A drone-racing league that owns, flies and repairs its own fleet needs a bare frame for a first-person-view racing quadcopter with 5-inch propellers. Its technicians fit their own motors, boards and battery. The machines then hit gates, branches and wet grass every weekend.

A broken arm must come off at the trackside without lifting the electronics. The pilot's camera must be reset by hand between races. Spotters must be able to tell nose from tail from the side, by something soft enough to tumble on.

The maker is a small plastics workshop. It has no carbon-fibre sheet, and its printers take no soft filament.

| Need | Target or limit |
|---|---|
| Volume | 500 a year |
| Propellers | 127 mm, discs not overlapping |
| Size, without propellers, battery and video antenna | 210 x 210 x 85 mm |
| Mass, with camera, without motors, boards and battery | 125 g at most |
| Fitted load; take-off mass | 0.45 kg; 550 g |
| Thrust | 15 N per motor |
| Knocks | 50 N up at an arm's end, sideways on the marker, or down on the antenna mount; 100 N rearward on the top's front edge |
| Motors | up to 28 mm across, M3 holes on a 16 mm circle |
| Boards | 30.5 mm square pattern (M3) or 20 mm (M2); 18 mm tall stack on the larger |
| Camera | 19 mm wide, M2 side threads, set 20 to 60 degrees up |
| Battery | 35 x 75 mm, 200 g, 15 mm strap |
| Video antenna | 17.5 mm head; its SMA plug must pass |
| Receiver aerials | two, at right angles, in 3 mm tubes clear of the propellers |
| Side marker | at least 25 mm high |

The designer's answer:

**Loads and layout**

1. **The loads are thrust and knocks.** Four motors give 4 x 15 = 60 N. I allow for a light 500 g build, which accelerates at 60 / 0.5 = 120 m/s². The 200 g battery then pulls on its strap with 0.2 x 120 = 24 N. The 50 N knock at an arm's end is much harder on the arms than thrust, so it sizes them.

2. **The front motors stand closer together than the rear ones.** A square layout with a 215 mm diagonal would put neighbours 152 mm apart, but each rear propeller would fly directly behind a front one. I put the front pair 130 mm apart and the rear pair 153 mm, with 162 mm between the rows. Each rear disc then reaches 11.5 mm outside the front disc's track. The rear tips leave 26 mm, enough for the 17.5 mm antenna head. The price is a front tip gap of only 130 - 127 = 3 mm, so 5.1-inch propellers do not fit.

3. **Four separate arms, not one cross.** A one-piece cross has fewer joints, but one broken arm scraps it and the boards must come off. Here each arm sits between two plates and is held by two M3 screws from below. The long board screw beside them passes through a notch that opens inward. With the two screws out and the board screw eased, the arm slides outward and the boards stay put. Both faces of an arm are alike, so one front arm and one rear arm serve both sides.

**An arm that survives the grass**

4. **Phenolic laminate, 6 mm thick.** Aluminium has about twice the density. It would add some 37 g to arms that I estimate at 38 g, and break the mass limit. Carbon laminate would be the better choice, but the workshop has none, so I take the nearest sheet that it carries.
   - The worst section is at the rear arm's clamp hole, where about 8.6 mm of width is left.
   - A knock 19 mm beyond the motor axis gives 50 x 90.5 / (8.6 x 6² / 6) = 88 MPa. Such laminates typically bear 100 to 135 MPa in bending.
   - At 4 mm thick the stress would be 88 x (6/4)² = 198 MPa, and the arm would break.
   - Full thrust gives 15 x 71.5 / 51.6 = 21 MPa.

5. **A slim shank and a guarded motor.** The shank is 7 mm wide at its waist, to block little propeller wash, and widens toward the clamp. The tip reaches 20.3 mm past the motor axis, 6.3 mm beyond a 28 mm motor. Only three of the four motor holes are used, because the fourth would fall on the arm's edge.

**The clamp and the battery**

6. **Two 2 mm plates, 6 mm apart.** A 50 N knock at a front arm's end, 98 mm ahead of the centre, gives 4900 N mm; the front motors give only 30 x 84 = 2520 N mm. With the plates' middles 8 mm apart, each carries about 613 N. The bottom plate has about 15.6 mm of width left at its waist, so that is 613 / (15.6 x 2) = 20 MPa, before twist and local bending.

7. **Fixed nuts in the middle plate.** The outer arm screws run into broaching nuts, so they are driven from below with no loose nut to hold. The nuts need 4.4 mm to the plate's edge and have at least 4.55 mm. The inner arm screws run into the posts. Screws that locate the arms pass through 3.1 mm holes.

8. **The strap passes between the plates.** Both plates narrow to 27.2 mm there, with just over 15 mm of straight edge for the strap. A 3 mm rubber pad keeps the pack 1.35 mm clear of the 1.65 mm screw heads, less what the strap squeezes out.

**The camera bay and roof**

9. **Posts set the height.** Four aluminium 6061-T6 posts, 30 mm long, carry the top plate. The 35 mm board screws stand 25 mm above the middle plate. With a 2.4 mm nut below and another above, 20.2 mm is left for boards. The 100 N knock puts 25 N on each post, and 25 x 15 / 12.3 mm³ = 30.5 MPa at its threaded end; the alloy yields at about 240 MPa.

10. **Two cheeks hold the camera by friction.** A bracket with fixed angles would need swapping between races. Instead, one M2 screw through each cheek is both pivot and clamp. The camera turns from 9 degrees down to 80 up. Its 5.5 g at 120 m/s² gives 0.66 N. Even at 10 mm from the pivot that is 7 N mm, against an estimated 50 N mm of friction, still to be tested.

11. **The top plate is thick only in front.** It is 3.5 mm over the camera, where the 100 N knock lands, and 2 mm behind. The step between the two locates the marker's foot.

**Soft parts on top**

12. **A TPU fin and antenna holder, both moulded.** A rigid holder would need its own screws. TPU stretches over the rear posts, the antenna head and the aerial tubes, and grips them all. The tubes point forward and outward at 45 degrees, and pass 9 mm outside the rear propeller discs in plan. The fin slopes up from the nose and drops steeply at the tail, so it shows heading. The printers take no soft filament, so both parts need moulds.

**Making**
- Arms, plates and cheeks: routed from 6, 3.5 and 2 mm sheet. Corners of tabs and slots are drilled 1.2 mm, because a round cutter leaves a radius.
- Posts: turned, tapped at both ends, tumbled, anodised black.
- Fin and holder: injection moulded, with draft and with cored thick sections. The aerial sockets and the leaning cup need slides.
- Pad: die-cut from rubber sheet.
- Bought: screws, nuts, aerial tubes, camera.

**Assembly**
1. Stand the bottom plate on the heads of four board screws and four post screws, which act as dowels.
2. Drop on the arms, then the middle plate with its nuts pressed in. Fit the board-screw nuts.
3. Screw on the posts, fit the four clamp screws, check both diagonals and tighten.
4. Push the antenna holder down the rear posts and insert the tubes.
5. Stand the cheeks in their slots, lower the camera between them and fit its screws.
6. Screw the fin to the top plate, then fit both. The top screws clamp the cheeks, which are 0.1 mm taller than the posts.
7. Stick on the pad. All M3 threads get medium threadlocker as they go together.

The league adds its boards before the roof closes. Motor wires run along the arms, an 8 mm hole in the middle plate passes a loom, and the antenna lead passes through the cup's floor. All M3 screws take one 2 mm hex key.

**Check against the brief**
- Volume: not shown. Time for 500 x 9 = 4500 routed pieces a year, and the moulds, must be costed before release.
- Propellers: met at rest, with 3 mm in front. Hole play and arm bending cut this to an estimated 1.4 mm at full thrust; to be tested.
- Size: met, 186 x 191 x 75.5 mm against 210 x 210 x 85.
- Mass: my budget was 100 g. The pieces add up to an estimated 112 g, over budget but under the limit; to be weighed. With 0.45 kg fitted, take-off mass is then 562 g: missed by 12 g. Before release, either the frame must lose 12 g, or the league must agree to fit only 550 - 112 = 438 g or to fly at 562 g. The model doesn't have that saving yet: it still shows the 112 g frame.
- Fitted load and thrust: at full thrust the arms see 21 MPa against 100, enough for a steady pull. Fatigue at their clamp holes, and twist and local bending in the plates, must still be worked out. The arms may ring at about 100 Hz, an estimate, which could disturb flight control; to be tested.
- Arm knock: thin margin, 88 MPa against 100, and that leaves out the stress peak at the clamp hole. The peak must be calculated before release, and the arm widened there if need be. The middle plate may give from about 59 N on a front arm; to be tested. A full-speed crash will break an arm, and a stiffer, stronger laminate is the cure.
- Knock on the top: posts met by calculation; top and middle plates to be tested.
- Knocks on fin and holder: to be tested.
- Motors: met, with three screws each.
- Boards: met, both patterns, 20.2 mm of height for an 18 mm stack.
- Camera: angle range met, 9 down to 80 up against 20 to 60. Half a turn of each pivot screw frees it to be reset by hand; holding to be tested. At 45 degrees the lens stands about 6 mm ahead of the cheeks, so a head-on hit reaches it. This stays open: to cover the lens at every tilt the cheeks must reach over 7 mm further forward, which leaves only about 1 mm to the front propellers and must be tested at full thrust, or the league must agree to a bare lens.
- Battery and strap: the pack fits. The 15 mm strap has 15.07 mm of straight edge, so its width tolerance must be checked, and the waist lengthened if it runs wide.
- Video antenna: the 9.3 mm hole as drawn passes the plug, whose 8 mm hexagon is 8 / cos 30° = 9.24 mm over corners; moulded size and grip to be tested.
- Receiver aerials: met, at 90 degrees and 9 mm clear.
- Side marker: met, 30.5 mm above its seat against 25.
- Arm change: two screws out and one board screw eased, with its nut held under the boards; to be tested.
- Wet grass: to be tested, since cut laminate edges take up water.

design.py (build123d, millimetres) builds the pieces and their assembly, and ends with product, the parts list, where each made piece names the folder of its shop programs. Its other words: bodies: what moves as one, the first standing still; joins: how the copies of a body hold; joints: a tree, each at 0 in the pose drawn; after: joints that move first; holds_by: the pair that keeps a setting, or hand, or load; stops: copies that meet at the end of a range; order: each copy with the way it comes from, and how far; show: about six seconds of the product at work; comes_out: pulls right out; carries: the load of its use; yearly: how many are made in a year; spec: the ratings, loads, sizes and flows of such a product; tools: tool points with their payload.

FILE: design.py
"""5-inch FPV racing quadcopter frame, with its fin, antenna holder and camera. The nose points to -y."""
import math

from build123d import *


# Heights
PAD_T = 3  # keeps the battery off the screw heads when the strap squeezes it
PLATE_T = 2
ARM_T = 6
POST_L = 30
TOP_T = 3.5  # at the brow over the camera; behind it the top plate is as thin as the others
BOTTOM_Z = PAD_T
ARM_Z = BOTTOM_Z + PLATE_T
MIDDLE_Z = ARM_Z + ARM_T
DECK_Z = MIDDLE_Z + PLATE_T
TOP_Z = DECK_Z + POST_L
FIN_SEAT_Z = TOP_Z + PLATE_T
BROW_Z = TOP_Z + TOP_T

# Plan of the right half; the left half is its mirror image
FRONT_MOTOR, FRONT_SWEEP, FRONT_CLAMP_REACH = (65, -84), -47, 65.5  # takes propellers up to 127, whose tips pass 3 apart; 5.1-inch ones do not fit
REAR_MOTOR, REAR_SWEEP, REAR_CLAMP_REACH = (76.5, 78), 38, 71.5  # leaves the press nut its 4.4 to the plate's edge
FRONT_POST = (15, -30)
REAR_POST = (10, 30)
STACK_PITCH = 30.5  # standard flight controller pattern, M3
MINI_PITCH = 20  # standard mini stack pattern, M2
FRONT_STACK = (STACK_PITCH / 2, -STACK_PITCH / 2)
REAR_STACK = (STACK_PITCH / 2, STACK_PITCH / 2)

# Holes and edges
M3_CLEAR = 3.2
M3_FIT = 3.1  # where the screws also locate the arms
M2_CLEAR = 2.2
LEAD_IN = 0.3
DRAFT = 0.5  # degrees, on the mouldings
TAPER = math.tan(math.radians(DRAFT))
MINI_ACCESS_D = 4.2  # lets an M2 head through the bottom plate
RELIEF_D, RELIEF_INSET = 1.2, 0.35  # drilled corners of tabs and slots
ARM_CHAMFER = 0.4
PLATE_CHAMFER = 0.3

# Press nuts: standard KF2-M3 broaching nuts for laminates, whose teeth cut their own grooves in the hole
PRESS_NUT_D, PRESS_NUT_H = 5.56, 1.5
PRESS_NUT_HOLE, PRESS_NUT_TEETH_D, PRESS_NUT_SHANK_L, PRESS_NUT_TEETH = 4.2, 4.68, 1.5, 18

# Arms: x runs outward from the motor axis, the scalloped side is +y; a corner is (x, y, radius)
WAIST = 7
MOTOR_PCD = 16  # standard 16 mm M3 pattern of 22xx and 23xx motors
MOTOR_HOLE_ANGLES = (-45, 45, 135)
MOTOR_BORE = 6.2
ROOT_GAP = 0.1  # between the two roots of a pair
NOTCH_W, NOTCH_LIP, PRONG_W = M3_FIT, 2.2, 2.5  # the stack screw clocks the arm in this open notch
ARM_BLADE = [(-35, -WAIST / 2, 300), (-11, -WAIST / 2, 55), (6.2, -10, 3.7), (12, -4.6, 8), (24.5, 0, 2.2), (12, 4.6, 8),
             (5.8, 10.9, 3.7), (0, 5.9, 3.2), (-5.5, 10.5, 3.7), (-16.5, WAIST / 2, 26), (-35, WAIST / 2, 300)]
GUARD_WINDOW = [(6.7, -3.2, 2.8), (12.5, -2.7, 9), (19, 0, 1.4), (12.5, 2.7, 9), (6.7, 3.2, 2.8)]
FRONT_FLARE = [(-57, -4.7, 50), (-62, 5, 20)]  # where the shank widens, on the plain and the scalloped side
REAR_FLARE = [(-62, -5.1, 50), (-70, 5.3, 12)]

# Arm roots and clamp plates, in the plan
FRONT_CROTCH_Y = -28.8
REAR_CROTCH_Y = 31
STRAP_WAIST_X = 13.6  # a 15 mm battery strap passes between the plates here
ROOT_HEEL_Y = 22
FRONT_FORK = [(2.2, FRONT_CROTCH_Y, 3), (6, -33.5, 8), (11.7, -37.2, 20)]
REAR_FORK = [(2.4, REAR_CROTCH_Y, 3.5), (6, 35, 4), (13.5, 36, 6)]
FRONT_SHOULDER = [(18.8, -20, 5), (19.8, -14.6, 3)]
REAR_SHOULDER = [(19.3, 18.8, 8), (19.3, 12.5, 3)]
PLATE_FLANK = [(23.3, -46.8, 0.8), (25.8, -33.7, 2), (19, -20, 5), (20.2, -13.5, 4), (16.8, -10.6, 3),
               (STRAP_WAIST_X, -10, 2), (STRAP_WAIST_X, 8.2, 2), (19.4, 10, 2), (19.6, 18.5, 8), (25.4, 29.8, 2), (23.3, 43.6, 0.8), *REAR_FORK[::-1]]
MIDDLE_NOSE = [(0, -26.5, 3.7), (9, -43.2, 1), (12.4, -41.5, 1), (13.2, -38.4, 1.1)]
CHEVRON = [(0, -15.2, 1.5), (8.2, -24, 0.9), (0, -8.6, 1.5)]
LOOM_HOLE_D = 8
BOTTOM_WINDOW = [(2, -6, 1.5), (8.5, 0, 1.5), (2, 6, 1.5)]

# Battery pad: its lobes reach between the screw heads to the ends and sides of a 35 x 75 pack
PAD_OUTLINE = [(0, -26, 3), (7, -32.2, 8), (15.2, -38.6, 1.2), (17.2, -35, 1.2), (11.6, -32.6, 3), (11.6, -26.4, 3), (19, -26.4, 1.5), (17.4, -19, 1.5), (7, -19, 4),
               (7, 19, 4), (17.8, 19, 1.5), (19.6, 29, 2), (16.7, 31.2, 3), (16.7, 38.2, 1), (13.4, 35, 1.5), (13.4, 26.6, 3.2), (6.6, 26.6, 3.2), (6.6, 33.6, 1), (2.5, 29, 3)]

# Top plate
TOP_OUTLINE = [(0, -32.5, 3), (6.6, -27.6, 1.6), (8.4, -41, 1), (12.2, -39.8, 2), (18.9, -29.8, 4), (8.1, -9.5, 30), (7.6, 14, 34),
               (13.8, 28.5, 8), (12.2, 36.2, 0.4), (5.5, 30, 4)]
BROW_EDGE = [(0, -28, 5), (6, -23.8, 4), (11, -27, 4)]  # the step that locates the fin
BROW_RUN_OUT, SEAT_END_Y = (21, -18.5), 40
BROW_ROOT_R = 0.38  # so that the step is no notch
TIE_HOLES, TIE_HOLE_D = [(6.4, -13.5), (6, 19)], 2.4  # for 1.8 mm cable ties
FIN_SCREWS_Y = (-8, 14)

# Camera cheeks: a corner is (y, height above the middle plate, radius)
CAMERA_W = 19  # standard micro camera
CHEEK_T = 2
SHEET_PLAY = 0.3  # half on each side of a tab, for the sheet's thickness and the camera's width
TAB_PLAY = 0.1  # along a tab
CHEEK_PINCH = 0.1  # the cheeks stand taller than the posts, so the top screws clamp them between the plates
SLOT_W = CHEEK_T + SHEET_PLAY
SLOT_X = (CAMERA_W + CHEEK_T) / 2
CHEEK_H = POST_L + CHEEK_PINCH
CHEEK_Z = DECK_Z - CHEEK_PINCH / 2
CHEEK_TOE, CHEEK_FRONT = -41.3, -40.1
CHEEK_BACK = [(-24, 0, 0.5), (-26.5, 12, 14), (-19, 27, 3), (-19, CHEEK_H, 0.5)]
CHEEK_WINDOW = [(-36.5, 3.5, 1.5), (-28, 3.5, 1.5), (-31, 14, 1.5), (-36.5, 14, 1.5)]
FOOT_TAB_Y, FOOT_TAB_L = -32, 8
HEAD_TAB_Y, HEAD_TAB_L = -23, 4
TAB_H, TAB_R, TAB_CHAMFER = 1.8, 0.6, 0.4  # the tip is rounded and chamfered to find its slot
PIVOT_Y, PIVOT_H = -36, 19.7
PIVOT_Z = CHEEK_Z + PIVOT_H
PIVOT_PITCH, SLACKEN = 0.4, 180  # each pivot screw is backed off half a turn to set the camera
PIVOT_SINK_D = 4.5  # ISO 10642 M2 head

# Posts
POST_D, POST_WAIST_D, POST_END_L, POST_TAPER_L, POST_CHAMFER = 5.2, 4.5, 7, 1.5, 0.2
POST_THREAD, POST_THREAD_L, POST_TAP_DRILL, POST_DRILL_L, POST_MOUTH_D = 3, 7.5, 2.5, 9.5, 3.3

# Fin: a section is (height, nose y, tail y, half thickness)
FIN_FOOT_T, FIN_EDGE_R = 1.3, 0.5
FIN_SECTIONS = [(FIN_FOOT_T, -38, 40, 19), (1.8, -29, 34, 12), (2.6, -24.8, 30.5, 7.6), (4.2, -22, 28.3, 5.3), (7, -19, 26.8, 4.2), (11.5, -13, 25.7, 3.5),
                (16.5, -6, 25.3, 3), (21.5, 2.5, 25.8, 2.5), (25.5, 11.5, 27, 2.1), (28.4, 19.5, 28.2, 1.6), (29.9, 24.5, 28.5, 1.1), (30.5, 26.5, 28, 0.5)]
FIN_FOIL = [(0.04, 0.5), (0.17, 0.85), (0.38, 1), (0.63, 0.9), (0.84, 0.7), (0.96, 0.44)]  # share of the chord, share of the thickness
FIN_PLAY = 0.4  # to the step of the top plate
FIN_FOOT = [*[(x, y + FIN_PLAY, r) for x, y, r in BROW_EDGE], (15, -23.1, 0.6), (7.7, -9.5, 30), (7.2, 14, 34), (10.9, 23.4, 0.6),
            (5.2, 23.9, 4.6), (4.8, 29.6, 1), (0, 29.8, 20)]  # scalloped round the rear top screws
FIN_PILOT_D, FIN_PILOT_L = 2.3, 8.5
FIN_POCKETS = [(-14.5, 6, 4.2, 5.5), (3, 15, 4.6, 14), (20, 5.5, 3, 10)]  # y, length, width and depth of the cores that even out its walls
FIN_POCKET_DRAFT = 5

# Antenna holder: heights are above the foot of its sleeves
SLEEVE_D, SLEEVE_TIP_D, SHOULDER_H = 7.7, 6.9, 29.3
SLEEVE_SQUEEZE = 0.2  # between the plates
SLEEVE_L = POST_L + SLEEVE_SQUEEZE
HOLDER_Z = DECK_Z - SLEEVE_SQUEEZE / 2
SLEEVE_BORE, SLEEVE_MOUTH_D, SLEEVE_LEAD_L = 5.6, 5.9, 2
RIB_BORE, RIB_R, RIB_N = POST_D - 0.2, 0.4, 3  # ribs in each sleeve, which stretch it over both ends of its post
CUP_AT, CUP_LEAN, CUP_D, CUP_L, CUP_RIM_R = (39.3, 27.8), 42, 20, 12.3, 0.4
ANTENNA_D = 17.5  # head of the video antenna
CUP_BORE, CUP_FLOOR = ANTENNA_D - 0.2, 2  # stretches over that head
COAX_D = 9.3  # passes a standard SMA plug
STRUT_X, STRUT_T = 4.8, 4.2
STRUT = [(29.8, 35), (30, 19), (33, 19), (42, 23), (42, 26), (34, 35)]
STRUT_SLOT, STRUT_SLOT_W = [(33.2, 18), (33.3, 28), (35.9, 28), (36, 35), (43, 35), (43, 18)], 1.4  # cores each strut from below
STRUT_NOTCH_Y, STRUT_NOTCH_R = 45.8, 13.5  # in front of this arc the struts stay under the top plate
AERIAL_MOUTH, AERIAL_H, AERIAL_SWEEP = (17, 32.6), 5, -45
AERIAL_D, AERIAL_BORE, AERIAL_L = 3, 2, 34
SOCKET_D, SOCKET_L = 4.8, 7.5
SOCKET_BORE, SOCKET_DEPTH = 3.2, 6.5
GRIP_D, GRIP_L, GRIP_LEAD = AERIAL_D - 0.15, 2.7, 15  # the socket's end stretches over the tube, after a lead-in of so many degrees
WEB_T, WEB_H = 3, 4
WEB = [(3, AERIAL_H - WEB_H / 2), (6.5, AERIAL_H - WEB_H / 2), (6.5, AERIAL_H + WEB_H / 2), (4.2, AERIAL_H + WEB_H / 2), (3.9, SHOULDER_H),
       (3, SHOULDER_H)]  # (reach from the sleeve's axis, height); it runs up the sleeve as a rib, for draft above the socket

# Camera: z runs along the lens from the pivot
CAMERA_TILT = 45
TILT_DOWN, TILT_UP = -9, 80  # where the camera meets the top plate
LENS_HOLDER_W, LENS_HOLDER_T, BOSS_W, LUG_D, LUG_AT, LENS_HOLDER_R = 13, 4.5, 4.5, 3.8, 7.5, 0.3
LENS_D, LENS_L, LENS_THREAD, LENS_GLASS_D, KNURL_L, KNURL_N = 12, 7.7, 8, 10.5, 3.5, 48
LENS_TAIL = 0.8  # how far the M8 x 0.5 lens thread reaches behind the pivot
BOARD_W, BOARD_H, BOARD_T = 18.6, 19.5, 2
SENSOR, PROCESSOR_W, PROCESSOR_Y, CHIP_T = (5.6, 4.6), 8, -2, 1
PLUG_W, PLUG_H, PLUG_DEPTH, PLUG_WALL, PLUG_Y = 10, 3.4, 4.2, 0.6, 6.3  # 6-way 1.25 mm keyed socket
BOARD_SCREW_D, BOARD_SCREW_L, LUG_THREAD_L = 1.6, 5, 3.8
PIVOT_SCREW_L, PIVOT_THREAD_L = 6, 4.8


def step(point, angle, distance):
    return (point[0] + distance * math.cos(math.radians(angle)), point[1] + distance * math.sin(math.radians(angle)))


def both_sides(*points):
    return [(side * x, y) for x, y in points for side in (1, -1)]


def symmetric(half):
    """The corners of a whole outline from those of its right half."""
    return half + [(-x, y, r) for x, y, r in reversed(half) if x]


def outline(corners):
    """A face bounded by straight lines from corner to corner, each corner rounded by its own radius."""
    bends = []
    for before, (x, y, r), after in zip(corners[-1:] + corners[:-1], corners, corners[1:] + corners[:1]):
        at = Vector(x, y)
        a, b = (Vector(before[:2]) - at).normalized(), (Vector(after[:2]) - at).normalized()
        half = math.acos(a.dot(b)) / 2
        bends.append((at + a * (r / math.tan(half)), at + (a + b).normalized() * (r / math.sin(half) - r), at + b * (r / math.tan(half))))
    edges = []
    for (start, middle, end), following in zip(bends, bends[1:] + bends[:1]):
        if (end - start).length > 1e-6:
            edges.append(Edge.make_three_point_arc(start, middle, end))
        if (following[0] - end).length > 1e-6:
            edges.append(Edge.make_line(end, following[0]))
    face = Face(Wire(edges))
    return face if face.normal_at().Z > 0 else -face


def half_section(plane, points):
    """A face to revolve about a plane's normal; a point is (radius, height)."""
    return Face(Wire.make_polygon([plane.from_local_coords((r, 0, z)) for r, z in points])), Axis(plane.origin, plane.z_dir)


def under(points, z=0):
    """Places on an underside, for holes that go upward."""
    return [Plane((x, y, z), z_dir=(0, 0, -1)) for x, y in points]


FRONT_CLAMP = step(FRONT_MOTOR, FRONT_SWEEP, -FRONT_CLAMP_REACH)
REAR_CLAMP = step(REAR_MOTOR, REAR_SWEEP, -REAR_CLAMP_REACH)
CLAMPS = both_sides(FRONT_CLAMP, REAR_CLAMP)
POSTS = both_sides(FRONT_POST, REAR_POST)
STACK = both_sides(FRONT_STACK, REAR_STACK)
MINI_STACK = both_sides((MINI_PITCH / 2, -MINI_PITCH / 2), (MINI_PITCH / 2, MINI_PITCH / 2))
MOTOR_HOLES = [step((0, 0), angle, MOTOR_PCD / 2) for angle in MOTOR_HOLE_ANGLES]
FIN_SCREWS = [(0, y) for y in FIN_SCREWS_Y]
LUGS = [(LUG_AT, -LUG_AT), (-LUG_AT, LUG_AT)]
BOARD_BACK = Plane.XY.offset(-LENS_HOLDER_T / 2 - BOARD_T)
CUP_PLANE = Plane((0, *CUP_AT), x_dir=(1, 0, 0), z_dir=(0, *step((0, 0), CUP_LEAN, 1)))
FIT_MOUTH_D = M3_FIT + 2 * LEAD_IN
CLEAR_MOUTH_D = M3_CLEAR + 2 * LEAD_IN
TAB_TIPS = (-TAB_H, CHEEK_H + TAB_H)
TOP_SCREWS = [(x, y, TOP_T if y < 0 else PLATE_T) for x, y in POSTS]


def arm_layout(motor, sweep, hand, flare, shoulder, stack, heel_y, crotch_y, fork, screws):
    """The corners and the two screw holes of an arm, in its own coordinates."""
    def own(x, y, *radius):
        p = Vector(x - motor[0], y - motor[1]).rotate(Axis.Z, -sweep)
        return (p.X, hand * p.Y, *radius)

    x, y = own(*stack)
    r = NOTCH_W / 2
    notch = [(x - NOTCH_LIP, y + r + PRONG_W, 0.8), (x - NOTCH_LIP, y + r, 0.8), (x + r, y + r, r), (x + r, y - r, r), (x - NOTCH_LIP, y - r, 0.8)]
    butt = [(ROOT_GAP / 2, heel_y, 1), (ROOT_GAP / 2, crotch_y, 0.5)]
    corners = [flare[0], *ARM_BLADE, flare[1], *(own(*c) for c in shoulder), *notch, *(own(*c) for c in butt + fork)]
    return corners, [own(*p) for p in screws]


FRONT_ARM = arm_layout(FRONT_MOTOR, FRONT_SWEEP, 1, FRONT_FLARE, FRONT_SHOULDER, FRONT_STACK, -ROOT_HEEL_Y, FRONT_CROTCH_Y, FRONT_FORK, [FRONT_CLAMP, FRONT_POST])
REAR_ARM = arm_layout(REAR_MOTOR, REAR_SWEEP, -1, REAR_FLARE, REAR_SHOULDER, REAR_STACK, ROOT_HEEL_Y, REAR_CROTCH_Y, REAR_FORK, [REAR_CLAMP, REAR_POST])
BOTTOM_CORNERS = symmetric(FRONT_FORK + PLATE_FLANK)
BOTTOM_WINDOWS = [[(side * x, y, r) for x, y, r in BOTTOM_WINDOW] for side in (1, -1)]
MIDDLE_CORNERS = symmetric(MIDDLE_NOSE + PLATE_FLANK)
CHEVRONS = [symmetric([(x, end * y, r) for x, y, r in CHEVRON]) for end in (1, -1)]
TOP_CORNERS = symmetric(TOP_OUTLINE)
FIN_SEAT_CORNERS = symmetric([*BROW_EDGE, (*BROW_RUN_OUT, 0), (BROW_RUN_OUT[0], SEAT_END_Y, 0)])


def slot_reliefs(y, tab_length):
    """Where the corners of both cheeks' slots are drilled."""
    dx, dy = SLOT_W / 2 - RELIEF_INSET, (tab_length + TAB_PLAY) / 2 - RELIEF_INSET
    return both_sides(*[(SLOT_X + i * dx, y + j * dy) for i in (-1, 1) for j in (-1, 1)])


def cheek_layout(hand):
    """Corners, window, tab reliefs and pivot of a cheek that lies with its outer face up."""
    def tab(y, length, root, way):
        a, b = y - way * length / 2, y + way * length / 2
        corners = [(a, root, 0), (a, root - way * TAB_H, TAB_R), (b, root - way * TAB_H, TAB_R), (b, root, 0)]
        return corners, [(a - way * RELIEF_INSET, root - way * RELIEF_INSET), (b + way * RELIEF_INSET, root - way * RELIEF_INSET)]

    foot, foot_reliefs = tab(FOOT_TAB_Y, FOOT_TAB_L, 0, 1)
    head, head_reliefs = tab(HEAD_TAB_Y, HEAD_TAB_L, CHEEK_H, -1)
    corners = [(CHEEK_TOE, 0, 0.5), *foot, *CHEEK_BACK, *head, (CHEEK_FRONT, CHEEK_H, 0.5)]
    return [[(hand * x, *rest) for x, *rest in points] for points in (corners, CHEEK_WINDOW, foot_reliefs + head_reliefs, [(PIVOT_Y, PIVOT_H)])]


def arm(corners, screw_holes):
    with BuildPart() as part:
        with BuildSketch():
            add(outline(corners))
        extrude(amount=ARM_T / 2, both=True)
        chamfer(part.faces().sort_by(Axis.Z)[0].edges() + part.faces().sort_by(Axis.Z)[-1].edges(), ARM_CHAMFER)
        with BuildSketch():
            add(outline(GUARD_WINDOW))
        extrude(amount=ARM_T, both=True, mode=Mode.SUBTRACT)
        Hole(MOTOR_BORE / 2)
        with Locations(*MOTOR_HOLES):
            Hole(M3_CLEAR / 2)
        with Locations(*[Plane((x, y, ARM_T / 2)) for x, y in screw_holes], *under(screw_holes, -ARM_T / 2)):
            CounterSinkHole(M3_FIT / 2, FIT_MOUTH_D / 2, ARM_T, 90)
    return part.part


def make_front_arm():
    return arm(*FRONT_ARM)


def make_rear_arm():
    return arm(*REAR_ARM)


def make_bottom_plate():
    with BuildPart() as part:
        with BuildSketch():
            add(outline(BOTTOM_CORNERS))
        extrude(amount=PLATE_T)
        chamfer(part.faces().sort_by(Axis.Z)[0].edges() + part.faces().sort_by(Axis.Z)[-1].edges(), PLATE_CHAMFER)  # the strap bends over the upper edge
        with BuildSketch():
            add([outline(window) for window in BOTTOM_WINDOWS])
        extrude(amount=PLATE_T, mode=Mode.SUBTRACT)
        with Locations(*under(CLAMPS + POSTS + STACK)):
            CounterSinkHole(M3_FIT / 2, FIT_MOUTH_D / 2, PLATE_T, 90)
        with Locations(*MINI_STACK):
            Hole(MINI_ACCESS_D / 2)
    return part.part


def make_middle_plate():
    with BuildPart() as part:
        with BuildSketch():
            add(outline(MIDDLE_CORNERS))
        extrude(amount=PLATE_T)
        chamfer(part.faces().sort_by(Axis.Z)[-1].edges(), PLATE_CHAMFER)
        with BuildSketch():
            add([outline(chevron) for chevron in CHEVRONS])
            with Locations(*both_sides((SLOT_X, FOOT_TAB_Y))):
                Rectangle(SLOT_W, FOOT_TAB_L + TAB_PLAY)
        extrude(amount=PLATE_T, mode=Mode.SUBTRACT)
        Hole(LOOM_HOLE_D / 2)
        with Locations(*under(POSTS + STACK)):
            CounterSinkHole(M3_FIT / 2, FIT_MOUTH_D / 2, PLATE_T, 90)
        for places, d in ((CLAMPS, PRESS_NUT_HOLE), (MINI_STACK, M2_CLEAR), (slot_reliefs(FOOT_TAB_Y, FOOT_TAB_L), RELIEF_D)):
            with Locations(*places):
                Hole(d / 2)
    return part.part


def make_top_plate():
    with BuildPart() as seat:
        with BuildSketch(Plane.XY.offset(PLATE_T)):
            add(outline(FIN_SEAT_CORNERS))
        extrude(amount=TOP_T)
        fillet(seat.faces().sort_by(Axis.Z)[0].edges(), BROW_ROOT_R)
    with BuildPart() as part:
        with BuildSketch():
            add(outline(TOP_CORNERS))
        extrude(amount=TOP_T)
        chamfer(part.faces().sort_by(Axis.Z)[-1].edges(), PLATE_CHAMFER)
        add(seat.part, mode=Mode.SUBTRACT)
        with BuildSketch():
            with Locations(*both_sides((SLOT_X, HEAD_TAB_Y))):
                Rectangle(SLOT_W, HEAD_TAB_L + TAB_PLAY)
        extrude(amount=TOP_T, mode=Mode.SUBTRACT)
        with Locations(*TOP_SCREWS):
            CounterSinkHole(M3_CLEAR / 2, CLEAR_MOUTH_D / 2, TOP_T, 90)
        for places, d in ((FIN_SCREWS, M3_CLEAR), (both_sides(*TIE_HOLES), TIE_HOLE_D), (slot_reliefs(HEAD_TAB_Y, HEAD_TAB_L), RELIEF_D)):
            with Locations(*places):
                Hole(d / 2)
    return part.part


def cheek(hand):
    corners, window, reliefs, pivot = cheek_layout(hand)
    with BuildPart() as part:
        with BuildSketch():
            add(outline(corners))
            add(outline(window), mode=Mode.SUBTRACT)
        extrude(amount=-CHEEK_T)
        with BuildSketch(Plane.YZ):
            with Locations(*[(tip, face) for tip in TAB_TIPS for face in (0, -CHEEK_T)]):
                RegularPolygon(TAB_CHAMFER, 4)
        extrude(amount=-CHEEK_TOE, both=True, mode=Mode.SUBTRACT)
        with Locations(*reliefs):
            Hole(RELIEF_D / 2)
        with Locations(*pivot):
            CounterSinkHole(M2_CLEAR / 2, PIVOT_SINK_D / 2, counter_sink_angle=90)
    return part.part


def make_right_cheek():
    return cheek(1)


def make_left_cheek():
    return cheek(-1)


def make_post():
    end, waist, top = POST_D / 2, POST_WAIST_D / 2, POST_L / 2
    point = POST_TAP_DRILL / 2 / math.tan(math.radians(59))
    half = [(waist, top - POST_END_L - POST_TAPER_L), (end, top - POST_END_L), (end, top - POST_CHAMFER), (end - POST_CHAMFER, top),
            (POST_MOUTH_D / 2, top), (POST_THREAD / 2, top - (POST_MOUTH_D - POST_THREAD) / 2), (POST_THREAD / 2, top - POST_THREAD_L),
            (POST_TAP_DRILL / 2, top - POST_THREAD_L), (POST_TAP_DRILL / 2, top - POST_DRILL_L), (0, top - POST_DRILL_L - point)]
    with BuildPart() as part:
        with BuildSketch(Plane.XZ):
            Polygon(*half, *[(r, -z) for r, z in reversed(half)], align=None)
        revolve(axis=Axis.Z)
    return part.part


def faired(rows, between):
    """More rows, on smooth curves that pass through the given ones without overshooting them."""
    rates = [[v - u for u, v in zip(a, b)] for a, b in zip(rows, rows[1:])]
    slopes = [rates[0], *([2 * p * q / (p + q) if p * q > 0 else 0 for p, q in zip(a, b)] for a, b in zip(rates, rates[1:])), rates[-1]]
    return [[(1 + 2 * t) * (1 - t) ** 2 * a + t * (1 - t) ** 2 * p + t * t * (3 - 2 * t) * b + t * t * (t - 1) * q
             for a, b, p, q in zip(rows[k], rows[k + 1], slopes[k], slopes[k + 1])]
            for k in range(len(rates)) for t in (i / between for i in range(between))] + [rows[-1]]


def foil(height, nose, tail, half):
    side = [(half * t, nose + (tail - nose) * c, height) for c, t in FIN_FOIL]
    points = [(0, nose, height), *side, (0, tail, height), *[(-x, y, z) for x, y, z in reversed(side)]]
    return Face(Wire([Edge.make_spline([Vector(p) for p in points], periodic=True, parameters=list(range(len(points) + 1)))]))


def make_fin():
    with BuildPart() as part:
        loft([foil(*row) for row in faired(FIN_SECTIONS, 3)])
        with BuildSketch() as foot:
            add(outline(symmetric(FIN_FOOT)))
        extrude(amount=2 * FIN_SECTIONS[-1][0], mode=Mode.INTERSECT)
        extrude(foot.sketch, amount=FIN_FOOT_T)
        fillet(part.faces().sort_by(SortBy.AREA)[-1].edges().filter_by(lambda edge: edge.bounding_box().max.Z < FIN_SECTIONS[4][0]), FIN_EDGE_R)
        with Locations(*both_sides(*TIE_HOLES)):
            Hole(TIE_HOLE_D / 2)
        with Locations(*under(FIN_SCREWS)):
            CounterSinkHole(FIN_PILOT_D / 2, FIN_PILOT_D / 2 + LEAD_IN, FIN_PILOT_L, 90)
        for y, length, width, depth in FIN_POCKETS:
            with BuildSketch():
                with Locations((0, y)):
                    SlotOverall(length, width, rotation=90)
            extrude(amount=depth, taper=FIN_POCKET_DRAFT, mode=Mode.SUBTRACT)
    return part.part


def aerial_plane(side):
    """At the mouth of an aerial socket, looking out along the tube."""
    dx, dy = step((0, 0), AERIAL_SWEEP, 1)
    return Plane((side * AERIAL_MOUTH[0], AERIAL_MOUTH[1], AERIAL_H), x_dir=(0, 0, 1), z_dir=(side * dx, dy, 0))


def web_plane():
    """Upright through the right sleeve's axis, square to its aerial."""
    return Plane((*REAR_POST, 0), x_dir=(*step((0, 0), AERIAL_SWEEP + 90, 1), 0), z_dir=aerial_plane(1).z_dir)


def make_antenna_holder():
    sleeve, socket, middle = Plane((*REAR_POST, 0)), aerial_plane(1), SLEEVE_L / 2
    top, foot = STRUT[0][1], STRUT[1][1]
    lean = (top - foot) * TAPER
    grip = GRIP_L - SOCKET_DEPTH
    lead = (SOCKET_BORE - GRIP_D) / 2 / math.tan(math.radians(GRIP_LEAD))
    with BuildPart() as part:
        # Strut
        with BuildSketch(Plane.XZ):
            Polygon((STRUT_X, top), (STRUT_X + lean, foot), (STRUT_X + STRUT_T - lean, foot), (STRUT_X + STRUT_T, top), align=None)
        extrude(amount=-STRUT_NOTCH_Y)
        with BuildSketch(Plane.YZ):
            Polygon(*STRUT, align=None)
        extrude(amount=CUP_D, mode=Mode.INTERSECT)
        with BuildSketch(Plane.XY.offset(SHOULDER_H)):
            with Locations((0, STRUT_NOTCH_Y)):
                Circle(2 * STRUT_NOTCH_R)
                Circle(STRUT_NOTCH_R, mode=Mode.SUBTRACT)
        extrude(amount=CUP_L, mode=Mode.SUBTRACT)
        with BuildSketch(Plane.YZ.offset(STRUT_X + STRUT_T / 2)):
            Polygon(*STRUT_SLOT, align=None)
        extrude(amount=STRUT_SLOT_W / 2, both=True, mode=Mode.SUBTRACT)
        split(bisect_by=CUP_PLANE, keep=Keep.BOTTOM)
        # Sleeve, with its ribs and their lead-in
        revolve(*half_section(sleeve, [(0, 0), (SLEEVE_D / 2 - SHOULDER_H * TAPER, 0), (SLEEVE_D / 2, SHOULDER_H), (SLEEVE_TIP_D / 2, SLEEVE_L), (0, SLEEVE_L)]))
        with BuildSketch(web_plane()):
            Polygon(*WEB, align=None)
        extrude(amount=WEB_T / 2, both=True)
        revolve(*half_section(sleeve, [(0, 0), (SLEEVE_BORE / 2, 0), (SLEEVE_BORE / 2 - middle * TAPER, middle), (SLEEVE_BORE / 2, SLEEVE_L), (0, SLEEVE_L)]), mode=Mode.SUBTRACT)
        for n in range(RIB_N):
            rib = Plane((*step(REAR_POST, 90 + 360 * n / RIB_N, RIB_BORE / 2 + RIB_R), 0))
            revolve(*half_section(rib, [(0, 0), (RIB_R, 0), (RIB_R + middle * TAPER, middle), (RIB_R, SLEEVE_L), (0, SLEEVE_L)]))
        revolve(*half_section(sleeve, [(0, 0), (SLEEVE_MOUTH_D / 2, 0), (RIB_BORE / 2 - 0.1, SLEEVE_LEAD_L), (0, SLEEVE_LEAD_L)]), mode=Mode.SUBTRACT)
        # Aerial socket
        with BuildSketch(socket):
            Circle(SOCKET_D / 2)
        extrude(amount=-SOCKET_L)
        revolve(*half_section(socket, [(0, 0), (SOCKET_BORE / 2 + LEAD_IN, 0), (SOCKET_BORE / 2, -LEAD_IN), (SOCKET_BORE / 2, grip + lead), (GRIP_D / 2, grip), (GRIP_D / 2, -SOCKET_DEPTH),
                                       (AERIAL_BORE / 2, -SOCKET_DEPTH), (AERIAL_BORE / 2, -SOCKET_L), (0, -SOCKET_L)]), mode=Mode.SUBTRACT)
        mirror(about=Plane.YZ)
        # Cup
        revolve(*half_section(CUP_PLANE, [(COAX_D / 2, 0), (CUP_D / 2, 0), (CUP_D / 2 - CUP_L * TAPER, CUP_L), (CUP_BORE / 2 + LEAD_IN, CUP_L), (CUP_BORE / 2, CUP_L - 3 * LEAD_IN),
                                          (CUP_BORE / 2 - (CUP_L - CUP_FLOOR) * TAPER, CUP_FLOOR), (COAX_D / 2, CUP_FLOOR)]))
        fillet(part.faces().sort_by(Axis(CUP_PLANE.origin, CUP_PLANE.z_dir))[-1].outer_wire().edges(), CUP_RIM_R)
    return part.part


def make_battery_pad():
    with BuildPart() as part:
        with BuildSketch():
            add(outline(symmetric(PAD_OUTLINE)))
        extrude(amount=PAD_T)
    return part.part


def make_aerial_tube():
    with BuildPart() as part:
        Cylinder(AERIAL_D / 2, AERIAL_L, align=(Align.CENTER, Align.CENTER, Align.MIN))
        fillet(part.faces().sort_by(Axis.Z)[-1].edges(), 0.45 * AERIAL_D)
        chamfer(part.faces().sort_by(Axis.Z)[0].edges(), LEAD_IN)
        Hole(AERIAL_BORE / 2, AERIAL_L - AERIAL_D / 2)
    return part.part


def make_lens_holder():
    with BuildPart() as part:
        with BuildSketch():
            Rectangle(LENS_HOLDER_W, LENS_HOLDER_W)
            Rectangle(CAMERA_W, BOSS_W)
            SlotCenterPoint((0, 0), LUGS[0], LUG_D)
            Circle(LENS_THREAD / 2, mode=Mode.SUBTRACT)
        extrude(amount=LENS_HOLDER_T / 2, both=True)
        fillet(part.faces().sort_by(Axis.Z)[-1].outer_wire().edges(), LENS_HOLDER_R)
        with Locations(Plane.YZ.offset(CAMERA_W / 2), Plane.YZ.offset(-CAMERA_W / 2)):
            Hole(1, PIVOT_THREAD_L)
        with Locations(*[(x, y, -LENS_HOLDER_T / 2) for x, y in LUGS]):
            Cylinder(BOARD_SCREW_D / 2, 2 * LUG_THREAD_L, mode=Mode.SUBTRACT)
    return part.part


def make_lens():
    seat = LENS_HOLDER_T / 2
    front, r, glass = seat + LENS_L, LENS_D / 2, LENS_GLASS_D / 2
    with BuildPart() as part:
        with BuildSketch(Plane.XZ):
            with BuildLine():
                Polyline((0, front + 0.4), (0, -LENS_TAIL), (LENS_THREAD / 2, -LENS_TAIL), (LENS_THREAD / 2, seat), (r, seat), (r, front - 0.2), (r - 0.2, front), (glass, front), (glass, front - 0.3))
                TangentArc((0, front + 0.4), (glass, front - 0.3), tangent=(1, 0))
            make_face()
        revolve(axis=Axis.Z)
        with BuildSketch(Plane.XY.offset(seat)):
            with PolarLocations(r, KNURL_N):
                Rectangle(0.3, 0.3, rotation=45)
        extrude(amount=KNURL_L, mode=Mode.SUBTRACT)
    return part.part


def make_camera_board():
    with BuildPart() as part:
        with BuildSketch(BOARD_BACK):
            RectangleRounded(BOARD_W, BOARD_H, 0.5)
            with Locations(*LUGS):
                Circle(BOARD_SCREW_D / 2 + 0.1, mode=Mode.SUBTRACT)
        extrude(amount=BOARD_T)
        with BuildSketch(BOARD_BACK):
            with Locations((0, PROCESSOR_Y)):
                Rectangle(PROCESSOR_W, PROCESSOR_W)
        extrude(amount=-CHIP_T)
        with BuildSketch(BOARD_BACK.offset(BOARD_T)):
            Rectangle(*SENSOR)
        extrude(amount=CHIP_T)
    return part.part


def make_camera_socket():
    with BuildPart() as part:
        with BuildSketch(BOARD_BACK):
            with Locations((0, PLUG_Y)):
                Rectangle(PLUG_W, PLUG_H)
        extrude(amount=-PLUG_DEPTH)
        with BuildSketch(BOARD_BACK.offset(-PLUG_DEPTH)):
            with Locations((0, PLUG_Y)):
                Rectangle(PLUG_W - 2 * PLUG_WALL, PLUG_H - 2 * PLUG_WALL)
            with Locations((0, PLUG_Y - PLUG_H / 2)):
                Rectangle(PLUG_W / 3, PLUG_H / 2)
        extrude(amount=PLUG_DEPTH - PLUG_WALL, mode=Mode.SUBTRACT)
    return part.part


def screw(d, length, head, socket):
    """Origin on the face of the work, shank along -z. head: its outline as (radius, z) from the shank outward and up."""
    tip = 0.12 * d
    with BuildPart() as part:
        with BuildSketch(Plane.XZ):
            with BuildLine():
                Polyline((0, head[-1][1]), (0, -length), (d / 2 - tip, -length), (d / 2, tip - length), *head[:3])
                if len(head) > 3:
                    ThreePointArc(*head[2:])
                Line(head[-1], (0, head[-1][1]))
            make_face()
        revolve(axis=Axis.Z)
        with BuildSketch(Plane.XY.offset(head[-1][1])):
            RegularPolygon(socket / 2, 6, major_radius=False)
        extrude(amount=-0.35 * d, mode=Mode.SUBTRACT)
    return part.part


def make_button_screw(length):
    """ISO 7380 M3."""
    return screw(3, length, [(1.5, 0), (2.85, 0), (2.85, 0.25), (2.2, 1.1), (1.25, 1.65)], 2)


def make_pivot_screw():
    """ISO 10642 M2."""
    return screw(2, PIVOT_SCREW_L, [(1, -1.25), (2.2, -0.05), (2.2, 0)], 1.3)


def make_board_screw():
    return screw(BOARD_SCREW_D, BOARD_SCREW_L, [(0.8, 0), (1.4, 0), (1.4, 0.8)], 1.3)


def make_fin_screw():
    """Pan head tapping screw 2.9 x 9.5."""
    with BuildPart() as part:
        Cylinder(2.8, 2.4, align=(Align.CENTER, Align.CENTER, Align.MIN))
        fillet(part.faces().sort_by(Axis.Z)[-1].edges(), 1.3)
        Cylinder(1.45, 9.5, align=(Align.CENTER, Align.CENTER, Align.MAX))
        chamfer(part.faces().sort_by(Axis.Z)[0].edges(), 0.5)
        with BuildSketch(Plane.XY.offset(2.4)):
            Rectangle(2.8, 0.7)
            Rectangle(0.7, 2.8)
        extrude(amount=-1.4, mode=Mode.SUBTRACT)
    return part.part


def make_press_nut():
    teeth = [step((0, 0), 180 * n / PRESS_NUT_TEETH, (PRESS_NUT_HOLE - 0.1 if n % 2 else PRESS_NUT_TEETH_D) / 2) for n in range(2 * PRESS_NUT_TEETH)]
    with BuildPart() as part:
        Cylinder(PRESS_NUT_D / 2, PRESS_NUT_H, align=(Align.CENTER, Align.CENTER, Align.MIN))
        fillet(part.faces().sort_by(Axis.Z)[-1].edges(), 0.4)
        with BuildSketch():
            Polygon(*teeth, align=None)
        extrude(amount=LEAD_IN - PRESS_NUT_SHANK_L)
        Cylinder(PRESS_NUT_HOLE / 2 - 0.1, PRESS_NUT_SHANK_L, align=(Align.CENTER, Align.CENTER, Align.MAX))
        Hole(1.5)
    return part.part


def make_stack_nut():
    """ISO 4032 M3."""
    with BuildPart() as part:
        with BuildSketch():
            RegularPolygon(2.75, 6, major_radius=False)
        extrude(amount=2.4)
        with BuildSketch(Plane.XZ):
            Polygon((1.5, 0), (2.7, 0), (3.3, 0.4), (3.3, 2), (2.7, 2.4), (1.5, 2.4), align=None)
        revolve(axis=Axis.Z, mode=Mode.INTERSECT)
    return part.part


def arm_place(motor, sweep, side, turned_over):
    return Pos(side * motor[0], motor[1], ARM_Z + ARM_T / 2) * Rot(0, 0, sweep if side > 0 else 180 - sweep) * Rot(180 * turned_over, 0, 0)


def side_plane(side, y=0, z=CHEEK_Z):
    """On the outer face of a cheek, looking outward."""
    return Plane((side * (CAMERA_W / 2 + CHEEK_T), y, z), x_dir=(0, side, 0), z_dir=(side, 0, 0))


def thread(male, d, pitch, start, end):
    return {"male": male, "d": d, "pitch": pitch, "from": start, "to": end}


def copies(name, count):
    return [f"{name}-{n + 1}" for n in range(count)]

CARBON = {"material": "phenolic laminate", "finish": "#222325 plastic"}
SOFT = {"material": "TPU", "finish": "#0c0c0d plastic"}
CAMERA = "FPV micro camera 19 x 19 with 2.1 mm lens"
CAMERA_PARTS = ["Lens holder-1", "Lens-1", "Camera board-1", "Camera socket-1", *copies("Board screw", 2)]
ARMS = copies("Front arm", 2) + copies("Rear arm", 2)
MOTOR_THRUST = 15  # newtons, a 2306 motor with a 5-inch propeller at full power
BATTERY_PULL = 24  # newtons, a 200 g pack on its strap at full thrust
KNOCK = 50  # newtons, an estimate for a tumble in the grass
SLACKENED = {"right clamp": SLACKEN, "left clamp": SLACKEN}
UP, DOWN = [0, 0, 1], [0, 0, -1]

product = {
    "name": "5-inch FPV racing quadcopter frame",
    "yearly": 500,
    "pieces": {
        "Front arm": {"folder": "front_arm", **CARBON},
        "Rear arm": {"folder": "rear_arm", **CARBON},
        "Bottom plate": {"folder": "bottom_plate", **CARBON},
        "Middle plate": {"folder": "middle_plate", **CARBON},
        "Top plate": {"folder": "top_plate", **CARBON},
        "Right cheek": {"folder": "right_cheek", **CARBON},
        "Left cheek": {"folder": "left_cheek", **CARBON},
        "Post": {"folder": "post", "material": "aluminium 6061-T6", "finish": "black anodised"},
        "Fin": {"folder": "fin", **SOFT},
        "Antenna holder": {"folder": "antenna_holder", **SOFT},
        "Battery pad": {"folder": "battery_pad", "material": "rubber", "finish": "black rubber"},  # self-adhesive
        "Aerial tube": {"bought": f"aerial tube {AERIAL_D} x {AERIAL_BORE} x {AERIAL_L}, closed end", "material": "HDPE", "finish": "#0c0c0d plastic", "grams": 0.15},
        "Lens holder": {"bought": CAMERA, "material": "ABS", "finish": "#e3201c plastic", "grams": 0.8, "threads": [
            *[thread(False, 2, PIVOT_PITCH, (side * CAMERA_W / 2, 0, 0), (side * (CAMERA_W / 2 - PIVOT_THREAD_L), 0, 0)) for side in (1, -1)],
            *[thread(False, BOARD_SCREW_D, 0.35, (x, y, -LENS_HOLDER_T / 2), (x, y, LUG_THREAD_L - LENS_HOLDER_T / 2)) for x, y in LUGS],
            thread(False, LENS_THREAD, 0.5, (0, 0, LENS_HOLDER_T / 2), (0, 0, -LENS_HOLDER_T / 2))]},
        "Lens": {"bought": CAMERA, "material": "glass", "finish": "#131313 plastic", "grams": 2.5,
                 "threads": [thread(True, LENS_THREAD, 0.5, (0, 0, LENS_HOLDER_T / 2), (0, 0, -LENS_TAIL))]},  # glass elements in a black barrel
        "Board screw": {"bought": CAMERA, "material": "stainless steel 304", "finish": "stainless steel", "grams": 0.1,
                        "threads": [thread(True, BOARD_SCREW_D, 0.35, (0, 0, 0), (0, 0, -BOARD_SCREW_L))]},
        "Camera board": {"bought": CAMERA, "material": "FR4", "finish": "#1a1b1a plastic", "grams": 1.8},
        "Camera socket": {"bought": CAMERA, "material": "PA6", "finish": "white plastic", "grams": 0.2},
        "Pivot screw": {"bought": "ISO10642 M2x6", "finish": "blackened steel"},
        "Press nut": {"bought": "KF2-M3 broaching nut with knurled shank", "material": "steel C45", "finish": "zinc steel", "grams": 0.3,
                      "threads": [thread(False, 3, 0.5, (0, 0, PRESS_NUT_H), (0, 0, -PRESS_NUT_SHANK_L))]},
        "Clamp screw": {"bought": "ISO7380 M3x12", "finish": "stainless steel"},
        "Post screw": {"bought": "ISO7380 M3x16", "finish": "stainless steel"},
        "Stack screw": {"bought": "ISO7380 M3x35", "finish": "stainless steel"},  # the nearest stock length
        "Stack nut": {"bought": "ISO4032 M3", "finish": "blackened steel"},
        "Top screw": {"bought": "ISO7380 M3x8", "finish": "stainless steel"},
        "Fin screw": {"bought": "TAPPING 2.9x9.5", "finish": "blackened steel"},
    },
    "bodies": {"frame": ["Bottom plate-1"], "camera": CAMERA_PARTS, "right pivot screw": ["Pivot screw-1"], "left pivot screw": ["Pivot screw-2"]},
    # Every M3 screw and nut is also locked against vibration with medium threadlocker, which has no join here
    "joins": [*[[nut, "Middle plate-1", "press"] for nut in copies("Press nut", 4)],
              *[[gripped, "Antenna holder-1", "press"] for gripped in copies("Aerial tube", 2) + copies("Post", 4)[2:]],
              ["Battery pad-1", "Bottom plate-1", "glue"], ["Camera socket-1", "Camera board-1", "solder"]],
    # The frame is sold without motors, flight boards, battery and cables, so the camera's socket stays empty.
    # It has no drives: the four rotor axes are only seats, and the camera's tilt is set by hand
    "joints": [{"name": "camera tilt", "type": "hinge", "on": "frame", "moves": "camera", "at": [0, PIVOT_Y, PIVOT_Z], "axis": [-1, 0, 0],
                "range": [TILT_DOWN - CAMERA_TILT, TILT_UP - CAMERA_TILT], "after": SLACKENED, "holds_by": ["Lens holder-1", "Right cheek-1"]},
               *[{"name": f"{hand} clamp", "type": "screw", "on": "camera", "moves": f"{hand} pivot screw", "at": [0, PIVOT_Y, PIVOT_Z], "axis": [side, 0, 0],
                  "pitch": PIVOT_PITCH, "range": [0, 360 * PIVOT_SCREW_L / PIVOT_PITCH], "comes_out": True} for hand, side in (("right", 1), ("left", -1))]],
    "stops": [{"joint": "camera tilt", "at": TILT_DOWN - CAMERA_TILT, "between": ["Camera board-1", "Top plate-1"]},
              {"joint": "camera tilt", "at": TILT_UP - CAMERA_TILT, "between": ["Lens-1", "Top plate-1"]},
              {"joint": "right clamp", "at": 0, "between": ["Pivot screw-1", "Right cheek-1"]},
              {"joint": "left clamp", "at": 0, "between": ["Pivot screw-2", "Left cheek-1"]}],
    "order": [
        # Eight screws stand up through the bottom plate as dowels: each arm drops over two of them, the deck over all
        {"put": ["Bottom plate-1"]},
        {"put": copies("Stack screw", 4), "from": DOWN, "travel": 40},
        {"put": copies("Post screw", 4), "from": DOWN, "travel": 20},
        *[{"put": [name], "from": UP, "travel": 40} for name in ARMS],
        {"group": "deck", "steps": [{"put": ["Middle plate-1"]}, {"put": copies("Press nut", 4), "from": UP, "travel": 10}]},
        {"put": ["@deck"], "from": UP, "travel": 35},
        {"put": copies("Stack nut", 4), "from": UP, "travel": 30},
        {"put": copies("Post", 4), "from": UP, "travel": 35},
        {"put": copies("Clamp screw", 4), "from": DOWN, "travel": 20},
        {"put": ["Antenna holder-1"], "from": UP, "travel": 35},
        *[{"put": [tube], "from": list(aerial_plane(side).z_dir), "travel": 15} for tube, side in zip(copies("Aerial tube", 2), (1, -1))],
        # The slots clock the cheeks and let them spread for the camera; the top screws then clamp them where they stand
        {"put": ["Right cheek-1", "Left cheek-1"], "from": UP, "travel": 35},
        {"put": CAMERA_PARTS, "from": UP, "travel": 30},
        *[{"put": [name], "from": [side, 0, 0], "travel": 15} for name, side in zip(copies("Pivot screw", 2), (1, -1))],
        {"group": "roof", "steps": [
            {"put": ["Top plate-1"]},
            {"put": ["Fin-1"], "from": UP, "travel": 10},
            {"put": copies("Fin screw", 2), "from": DOWN, "travel": 15}]},
        {"put": ["@roof"], "from": UP, "travel": 25},
        {"put": copies("Top screw", 4), "from": UP, "travel": 40},
        {"put": ["Battery pad-1"], "from": DOWN, "travel": 10},
    ],
    "show": [{"move": SLACKENED, "seconds": 0.7},
             *[{"move": {"camera tilt": angle - CAMERA_TILT}, "seconds": seconds} for angle, seconds in ((0, 1.5), (TILT_UP - 5, 2), (CAMERA_TILT, 1.2))],
             {"move": dict.fromkeys(SLACKENED, 0), "seconds": 0.7}],
    "carries": [{"on": ["Bottom plate-1"], "newtons": BATTERY_PULL}],
    "tools": [{"on": "Middle plate-1", "at": [0, 0, DECK_Z], "payload_kg": 0.45}],  # motors, boards and battery of a 550 g racer, taken at one point
    "spec": {
        "grams": 100,
        "mates": [["Middle plate-1", f"holes {STACK_PITCH}"], ["Middle plate-1", f"holes {MINI_PITCH}"], *[[name, f"PCD {MOTOR_PCD}"] for name in ARMS]],
        "loads": [*[{"on": name, "newtons": MOTOR_THRUST, "way": UP, "at": [x, y, MIDDLE_Z]} for name, (x, y) in zip(ARMS, both_sides(FRONT_MOTOR, REAR_MOTOR))],
                  *[{"on": name, "newtons": KNOCK, "way": UP, "at": [*step(motor, sweep, GUARD_WINDOW[2][0]), ARM_Z]}
                    for name, motor, sweep in (("Front arm-1", FRONT_MOTOR, FRONT_SWEEP), ("Rear arm-1", REAR_MOTOR, REAR_SWEEP))],
                  {"on": "Fin-1", "newtons": KNOCK, "way": [1, 0, 0], "at": [0, FIN_SECTIONS[-3][1], FIN_SEAT_Z + FIN_SECTIONS[-4][0]]},
                  {"on": "Antenna holder-1", "newtons": KNOCK, "way": DOWN, "at": [0, *step((CUP_AT[0], HOLDER_Z + CUP_AT[1]), CUP_LEAN, CUP_L)]},
                  {"on": "Top plate-1", "newtons": 2 * KNOCK, "way": [0, 1, 0], "at": [0, FRONT_POST[1], BROW_Z]}],
    },
}

if __name__ == "__main__":
    front_arm, rear_arm, post, aerial_tube = make_front_arm(), make_rear_arm(), make_post(), make_aerial_tube()
    clamp_screw, post_screw, stack_screw, top_screw = (make_button_screw(length) for length in (12, 16, 35, 8))
    press_nut, stack_nut, pivot_screw, fin_screw = make_press_nut(), make_stack_nut(), make_pivot_screw(), make_fin_screw()
    board_screw = make_board_screw()
    camera = Pos(0, PIVOT_Y, PIVOT_Z) * Rot(90 - CAMERA_TILT, 0, 0)
    from_below = Rot(180, 0, 0)
    assembly = Compound(children=[
        Pos(0, 0, BOTTOM_Z) * make_bottom_plate(),  # Bottom plate-1
        *[arm_place(FRONT_MOTOR, FRONT_SWEEP, side, side < 0) * front_arm for side in (1, -1)],  # Front arm
        *[arm_place(REAR_MOTOR, REAR_SWEEP, side, side > 0) * rear_arm for side in (1, -1)],  # Rear arm
        Pos(0, 0, MIDDLE_Z) * make_middle_plate(),  # Middle plate-1
        *[Pos(x, y, DECK_Z) * press_nut for x, y in CLAMPS],  # Press nut
        *[Pos(x, y, BOTTOM_Z) * from_below * clamp_screw for x, y in CLAMPS],  # Clamp screw
        *[Pos(x, y, BOTTOM_Z) * from_below * stack_screw for x, y in STACK],  # Stack screw
        *[Pos(x, y, DECK_Z) * stack_nut for x, y in STACK],  # Stack nut
        *[Pos(x, y, DECK_Z + POST_L / 2) * post for x, y in POSTS],  # Post
        *[Pos(x, y, BOTTOM_Z) * from_below * post_screw for x, y in POSTS],  # Post screw
        Pos(0, 0, HOLDER_Z) * make_antenna_holder(),  # Antenna holder-1
        *[Pos(0, 0, HOLDER_Z) * aerial_plane(side).offset(-SOCKET_DEPTH).location * aerial_tube for side in (1, -1)],  # Aerial tube
        side_plane(1).location * make_right_cheek(),  # Right cheek-1
        side_plane(-1).location * make_left_cheek(),  # Left cheek-1
        camera * make_lens_holder(),  # Lens holder-1
        camera * make_lens(),  # Lens-1
        camera * make_camera_board(),  # Camera board-1
        camera * make_camera_socket(),  # Camera socket-1
        *[camera * BOARD_BACK.location * Pos(x, y) * from_below * board_screw for x, y in LUGS],  # Board screw
        *[side_plane(side, PIVOT_Y, PIVOT_Z).location * pivot_screw for side in (1, -1)],  # Pivot screw
        Pos(0, 0, TOP_Z) * make_top_plate(),  # Top plate-1
        Pos(0, 0, FIN_SEAT_Z) * make_fin(),  # Fin-1
        *[Pos(x, y, TOP_Z) * from_below * fin_screw for x, y in FIN_SCREWS],  # Fin screw
        *[Pos(x, y, TOP_Z + z) * top_screw for x, y, z in TOP_SCREWS],  # Top screw
        make_battery_pad(),  # Battery pad-1
    ])
